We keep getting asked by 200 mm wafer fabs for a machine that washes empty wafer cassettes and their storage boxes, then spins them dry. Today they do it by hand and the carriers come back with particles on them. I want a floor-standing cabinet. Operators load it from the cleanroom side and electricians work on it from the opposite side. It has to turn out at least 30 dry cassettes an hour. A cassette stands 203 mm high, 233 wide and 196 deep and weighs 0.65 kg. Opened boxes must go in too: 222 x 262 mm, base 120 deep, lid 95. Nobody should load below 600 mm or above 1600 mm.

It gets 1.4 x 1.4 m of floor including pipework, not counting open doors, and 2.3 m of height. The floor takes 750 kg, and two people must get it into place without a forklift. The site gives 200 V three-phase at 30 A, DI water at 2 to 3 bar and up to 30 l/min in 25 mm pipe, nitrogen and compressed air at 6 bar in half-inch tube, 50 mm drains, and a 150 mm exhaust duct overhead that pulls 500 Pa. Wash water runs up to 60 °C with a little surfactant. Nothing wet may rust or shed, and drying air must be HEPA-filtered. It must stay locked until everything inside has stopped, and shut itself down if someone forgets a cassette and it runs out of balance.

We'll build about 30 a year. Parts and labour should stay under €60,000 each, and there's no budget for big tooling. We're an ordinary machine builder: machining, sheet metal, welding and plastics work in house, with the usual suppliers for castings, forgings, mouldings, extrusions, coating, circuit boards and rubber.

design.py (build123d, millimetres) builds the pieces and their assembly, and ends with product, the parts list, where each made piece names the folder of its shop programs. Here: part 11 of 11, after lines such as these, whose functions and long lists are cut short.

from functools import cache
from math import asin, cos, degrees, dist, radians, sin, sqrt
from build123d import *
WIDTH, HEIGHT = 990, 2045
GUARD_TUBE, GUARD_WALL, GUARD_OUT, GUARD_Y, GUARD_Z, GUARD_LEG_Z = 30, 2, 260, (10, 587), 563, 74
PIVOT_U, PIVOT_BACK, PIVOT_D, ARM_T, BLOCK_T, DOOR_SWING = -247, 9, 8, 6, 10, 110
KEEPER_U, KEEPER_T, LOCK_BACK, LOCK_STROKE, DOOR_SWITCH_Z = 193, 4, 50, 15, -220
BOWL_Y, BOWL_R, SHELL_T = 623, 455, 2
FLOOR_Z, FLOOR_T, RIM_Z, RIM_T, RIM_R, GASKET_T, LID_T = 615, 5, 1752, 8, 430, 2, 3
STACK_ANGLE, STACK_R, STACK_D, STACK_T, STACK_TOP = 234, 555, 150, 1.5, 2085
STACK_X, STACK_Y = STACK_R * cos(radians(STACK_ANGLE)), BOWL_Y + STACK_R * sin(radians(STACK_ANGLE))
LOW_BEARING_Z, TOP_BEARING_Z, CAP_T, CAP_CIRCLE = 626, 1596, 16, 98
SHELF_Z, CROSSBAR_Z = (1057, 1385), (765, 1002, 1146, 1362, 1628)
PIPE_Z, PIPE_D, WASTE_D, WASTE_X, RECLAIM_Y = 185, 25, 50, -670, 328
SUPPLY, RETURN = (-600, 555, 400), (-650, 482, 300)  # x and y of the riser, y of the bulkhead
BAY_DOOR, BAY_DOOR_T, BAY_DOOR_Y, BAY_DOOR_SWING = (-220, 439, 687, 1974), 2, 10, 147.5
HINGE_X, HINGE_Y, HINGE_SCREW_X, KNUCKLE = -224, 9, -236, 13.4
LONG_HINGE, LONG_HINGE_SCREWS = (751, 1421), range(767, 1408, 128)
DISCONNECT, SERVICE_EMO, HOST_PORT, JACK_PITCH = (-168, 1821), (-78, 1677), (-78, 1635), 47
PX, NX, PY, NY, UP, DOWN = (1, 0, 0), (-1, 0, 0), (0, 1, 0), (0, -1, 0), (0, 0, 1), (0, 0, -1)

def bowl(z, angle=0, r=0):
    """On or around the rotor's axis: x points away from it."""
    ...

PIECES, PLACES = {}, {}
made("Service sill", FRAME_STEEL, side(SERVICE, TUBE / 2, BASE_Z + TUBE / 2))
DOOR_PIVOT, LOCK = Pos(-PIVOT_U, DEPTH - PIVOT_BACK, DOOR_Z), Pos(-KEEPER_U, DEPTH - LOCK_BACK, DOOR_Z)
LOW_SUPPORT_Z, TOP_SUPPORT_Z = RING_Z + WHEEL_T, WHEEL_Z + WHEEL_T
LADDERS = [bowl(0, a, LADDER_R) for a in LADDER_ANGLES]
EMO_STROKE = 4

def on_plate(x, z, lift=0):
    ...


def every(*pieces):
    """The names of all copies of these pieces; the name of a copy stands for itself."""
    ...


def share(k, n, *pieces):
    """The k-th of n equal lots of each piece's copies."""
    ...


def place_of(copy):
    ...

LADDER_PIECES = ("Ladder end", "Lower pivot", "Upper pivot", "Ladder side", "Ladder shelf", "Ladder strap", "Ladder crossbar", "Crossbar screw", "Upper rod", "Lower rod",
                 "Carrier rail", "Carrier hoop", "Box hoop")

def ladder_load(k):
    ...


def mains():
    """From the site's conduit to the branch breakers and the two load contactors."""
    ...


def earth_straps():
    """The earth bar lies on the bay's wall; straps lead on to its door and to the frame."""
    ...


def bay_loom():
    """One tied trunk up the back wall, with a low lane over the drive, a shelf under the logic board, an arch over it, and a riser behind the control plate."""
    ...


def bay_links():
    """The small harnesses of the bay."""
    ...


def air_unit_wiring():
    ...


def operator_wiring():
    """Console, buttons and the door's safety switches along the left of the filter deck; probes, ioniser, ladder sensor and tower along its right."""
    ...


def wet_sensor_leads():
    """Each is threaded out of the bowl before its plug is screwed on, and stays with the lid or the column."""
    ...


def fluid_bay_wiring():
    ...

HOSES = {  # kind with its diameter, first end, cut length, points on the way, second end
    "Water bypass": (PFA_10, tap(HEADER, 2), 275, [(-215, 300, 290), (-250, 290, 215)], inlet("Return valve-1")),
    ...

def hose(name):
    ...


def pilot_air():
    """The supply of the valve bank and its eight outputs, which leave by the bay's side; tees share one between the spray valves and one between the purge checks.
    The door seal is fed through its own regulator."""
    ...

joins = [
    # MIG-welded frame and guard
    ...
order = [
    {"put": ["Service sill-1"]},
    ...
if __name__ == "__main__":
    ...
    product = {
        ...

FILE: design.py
        "pieces": PIECES,
        "bodies": {
            "frame": [],
            "rotor": every("Motor shaft", "Motor coupling hub", "Coupling spider", "Shaft coupling hub", "Rotor shaft", "Top bearing inner", "Low bearing inner", "Low locknut",
                           "Seal sleeve", "Sleeve seal", "Home cam", "Cam screw", "Support dowel",
                           "Set screw", "Hub key", "Drive key", "Rotor hub", "Hub washer", "Shaft screw", "Rotor wheel", "Hub screw", "Rotor ring", "Cage post", "Cage brace", "Cage screw", "Ladder support",
                           "Support screw", "Pivot bush", "Detent body", "Detent nut"),
            **{f"ladder {k + 1}": share(k, len(LADDERS), *LADDER_PIECES) + ladder_load(k) for k in range(len(LADDERS))},
            **{f"detent {k + 1}": [copy] for k, copy in enumerate(every("Detent pin"))},
            "loading door": every("Door frame", "Door pane", "Pane gasket", "Door magnet", "Door liner", "Door screw", "Door handle", "Handle screw", "Hinge arm", "Hinge bush", "Door keeper",
                                  "Door stile", "Door rail", "Door boss", "Door quadrant"),
            "lock pin": ["Lock pin-1"],
            "bay door": every("Bay door", "Door screen", "Screen screw", "Door pull", "Long hinge flap", "Short hinge flap", "Flap screw", "Latch sleeve", "Earth stud-2", "Earth nut-2"),
            "lower latch": ["Latch stud-1"], "upper latch": ["Latch stud-2"],
            "disconnect": ["Disconnect knob-1"],
            "service stop": ["Emergency button-1"], "front stop": ["Emergency button-2"],
        },
        "joins": joins,
        "joints": [
            {"name": "rotor", "type": "hinge", "on": "frame", "moves": "rotor", "at": [0, BOWL_Y, TOP_BEARING_Z], "axis": UP},
            *[{"name": f"ladder {k + 1}", "type": "hinge", "on": "rotor", "moves": f"ladder {k + 1}", "at": (at * Pos(0, 0, LOW_SUPPORT_Z)).position, "axis": UP,
               "holds_by": [f"Detent pin-{k + 1}", f"Ladder end-{2 * k + 1}"]} for k, at in enumerate(LADDERS)],
            *[{"name": f"detent {k + 1}", "type": "slide", "on": "rotor", "moves": f"detent {k + 1}", "at": at.position, "axis": UP, "range": [-3, 0]} for k, at in enumerate(PLACES["Detent pin"])],
            {"name": "door lock", "type": "slide", "on": "frame", "moves": "lock pin", "at": LOCK.position, "axis": DOWN, "range": [0, LOCK_STROKE]},
            {"name": "loading door", "type": "hinge", "on": "frame", "moves": "loading door", "at": DOOR_PIVOT.position, "axis": DOWN, "range": [0, DOOR_SWING],
             "after": {"door lock": LOCK_STROKE}, "holds_by": ["Lock pin-1", "Door keeper-1"]},
            {"name": "bay door", "type": "hinge", "on": "frame", "moves": "bay door", "at": [HINGE_X, HINGE_Y, LONG_HINGE[0]], "axis": DOWN, "range": [0, BAY_DOOR_SWING],
             "after": {"lower latch": 90, "upper latch": 90}, "holds_by": ["Latch stud-2", "Latch bracket-2"]},
            *[{"name": name, "type": "hinge", "on": "bay door", "moves": name, "at": place_of(f"Latch stud-{k}").position, "axis": NY, "holds_by": [f"Latch stud-{k}", f"Latch sleeve-{k}"]}
              for k, name in ((1, "lower latch"), (2, "upper latch"))],
            {"name": "disconnect", "type": "hinge", "on": "frame", "moves": "disconnect", "at": on_plate(*DISCONNECT).position, "axis": NY, "range": [0, 90],
             "holds_by": ["Disconnect knob-1", "Disconnect plate-1"]},
            *[{"name": name, "type": "slide", "on": "frame", "moves": name, "at": place_of(f"Emergency button-{k}").position, "axis": way, "range": [0, EMO_STROKE],
               "holds_by": [f"Emergency button-{k}", f"Emergency collar-{k}"]} for k, name, way in ((1, "service stop", PY), (2, "front stop", NY))],
        ],
        "stops": [{"joint": "loading door", "at": DOOR_SWING, "between": ["Door quadrant-1", "Door buffer-1"]},
                  {"joint": "bay door", "at": 0, "between": ["Bay door-1", "Latch bracket-1"]}],
        "followers": [{"joint": f"detent {k + 1}", "between": [f"Detent pin-{k + 1}", f"Ladder end-{2 * k + 1}"], "toward": 1} for k in range(len(LADDERS))],
        "drives": [{"joint": "rotor", "by": ["Motor case-1", "Motor shaft-1"], "rated": 22, "peak": 50, "speed": 1800, "brake": True},
                   {"joint": "door lock", "by": ["Lock cylinder-1", "Lock pin-1"], "rated": 70, "peak": 80, "speed": 50, "brake": False}],
        "tools": [{"on": f"Ladder shelf-{2 * k + 1}", "at": (at * Pos(0, 0, SHELF_Z[0] + 100)).position, "payload_kg": 3} for k, at in enumerate(LADDERS)],
        # Supplies: the site's 200 V three-phase, 30 A, by disconnect, earth-leakage breaker and main contactor to the distribution block, in 6 mm2;
        #   120 V 1.3 A from the control transformer (F1 to F3), tapped ahead of the main contactor; from that the drive's fan (F6),
        #   24 V 4.5 A (valve supply, F4, F8 to F10) and 12 V 3 A (logic supply, F5, F7).
        # Rotor motor 750 W: 10 A breaker, motor contactor, line filter, choke, motor drive with its braking resistor, 4 x 1 screened; resolver 6 x 0.25 screened.
        #   The drive's logic, 0.4 A, and the motor's holding brake, 0.5 A in 2 x 0.5, run on 24 V by F10, which no contactor or interlock cuts.
        # Boost pump 370 W: 6 A breaker, first control relay, 3 x 1.
        # Three air heaters 1500 W, in delta: 16 A breaker, heater contactor, three solid-state relays, AWG14.
        # Gas heater 600 W (F11, F12) and two blankets 200 W (F13 to F16): second and third control relay, fourth and fifth solid-state relay.
        #   The temperature limiter (its probe in the air that leaves the heaters) and the exhaust pressure switch (across the stack's orifice) feed the coils of all heaters.
        # Bay interlock, both emergency buttons and the off button: a 24 V loop to the safety relay, which the on button starts.
        #   It holds the main contactor and, through the guard relay, feeds the motor and pump coils, the metering pumps and the water and gas valves.
        # Loading door: the coded safety switch and the lock's reed switch are the guard relay's two channels, 2 x 0.25 each.
        #   The drive frees the lock only at standstill, and the brake then holds the rotor with 25 N m. While the blue button is held, the board
        #   frees the brake by J22, and the next ladder is brought round by hand. After a cut at speed the brake comes on only under 20 rpm.
        # Logic board, supplies: 12 V at J1; 24 V and the safety relay's contact at J2.
        #   Inputs: door and home switches J3, flow meters and bottle level J4, monitors and pressure switches J5, contactor checks J6, front buttons J7, air probe J19, ladder sensor J21.
        #   Outputs: contactor and relay coils J8, ioniser J9, metering pumps J10, signal tower J11, solid-state relays J12, drive J20,
        #   and at J13 eight pilot valves of 1 W, for the inlet, spray, gas, purge and drain valves, door lock and door seal, 4 mm hose each.
        #   Display J14, keypad J15, host socket J17.
        # Heaters, blankets, pumps, sensors and the operator face plug into the bay's wall. Earth: bar, heat sinks, bay door, frame and heater wall.
        "harnesses": [*mains(), *earth_straps(), bay_loom(), *bay_links(), *air_unit_wiring(), operator_wiring(), *wet_sensor_leads(), *fluid_bay_wiring(), *[hose(name) for name in HOSES], pilot_air()],
        "order": order,
        "show": [{"move": {"door lock": LOCK_STROKE, "lower latch": 90, "upper latch": 90}, "seconds": 0.3},
                 {"move": {"loading door": 105, "bay door": 120}, "seconds": 1},
                 {"move": {"ladder 1": 180}, "seconds": 0.8}, {"move": {"ladder 1": 0}, "seconds": 0.8},
                 {"move": {"rotor": 180}, "seconds": 1},
                 {"move": {"loading door": 0, "bay door": 0}, "seconds": 1},
                 {"move": {"door lock": 0, "lower latch": 0, "upper latch": 0}, "seconds": 0.3},
                 {"move": {"rotor": 1080}, "seconds": 2}],
        "stands": False,
        "mounted": every("Floor bracket", "Floor anchor"),
        "spec": {"size": [WIDTH + GUARD_OUT, None, STACK_TOP],
                 "grams": 600000,
                 "wafer": 200, "rpm": 300, "volts": 200, "watts": 7500, "bar": 4, "range_c": [20, 60], "meets": ["DI water", "surfactant", "N2"],
                 "wetted": every("Bowl floor", "Sloped floor", "Bowl shell", "Bowl lid", "Baffle", "Door liner", "Door pane", "Outflow trough", "Column tube", "Rotor wheel", "Rotor ring",
                                 "Outer rinse manifold", "Inner rinse manifold", "Distributor"),
                 "hot": {**dict.fromkeys(every("Air heater"), 260), **dict.fromkeys(every("Blanket heater"), 70), "Gas heater-1": 70},  # the gas heater at its jacket
                 "flows": [{"of": "water", "bar": 3, "in": [*SUPPLY[:2], 5], "out": [25 - WIDTH / 2, SUPPLY[2], PIPE_Z], "bore": 14},
                           {"of": "water", "in": bowl(FLOOR_Z - 5, STACK_ANGLE, 420).position, "out": [WASTE_X, STACK_Y, 5], "bore": 25}],
                 "mates": [["Cassette-1", "wafer slots 200"], ["Drain stub-1", "G1 1/4"]]},
    }
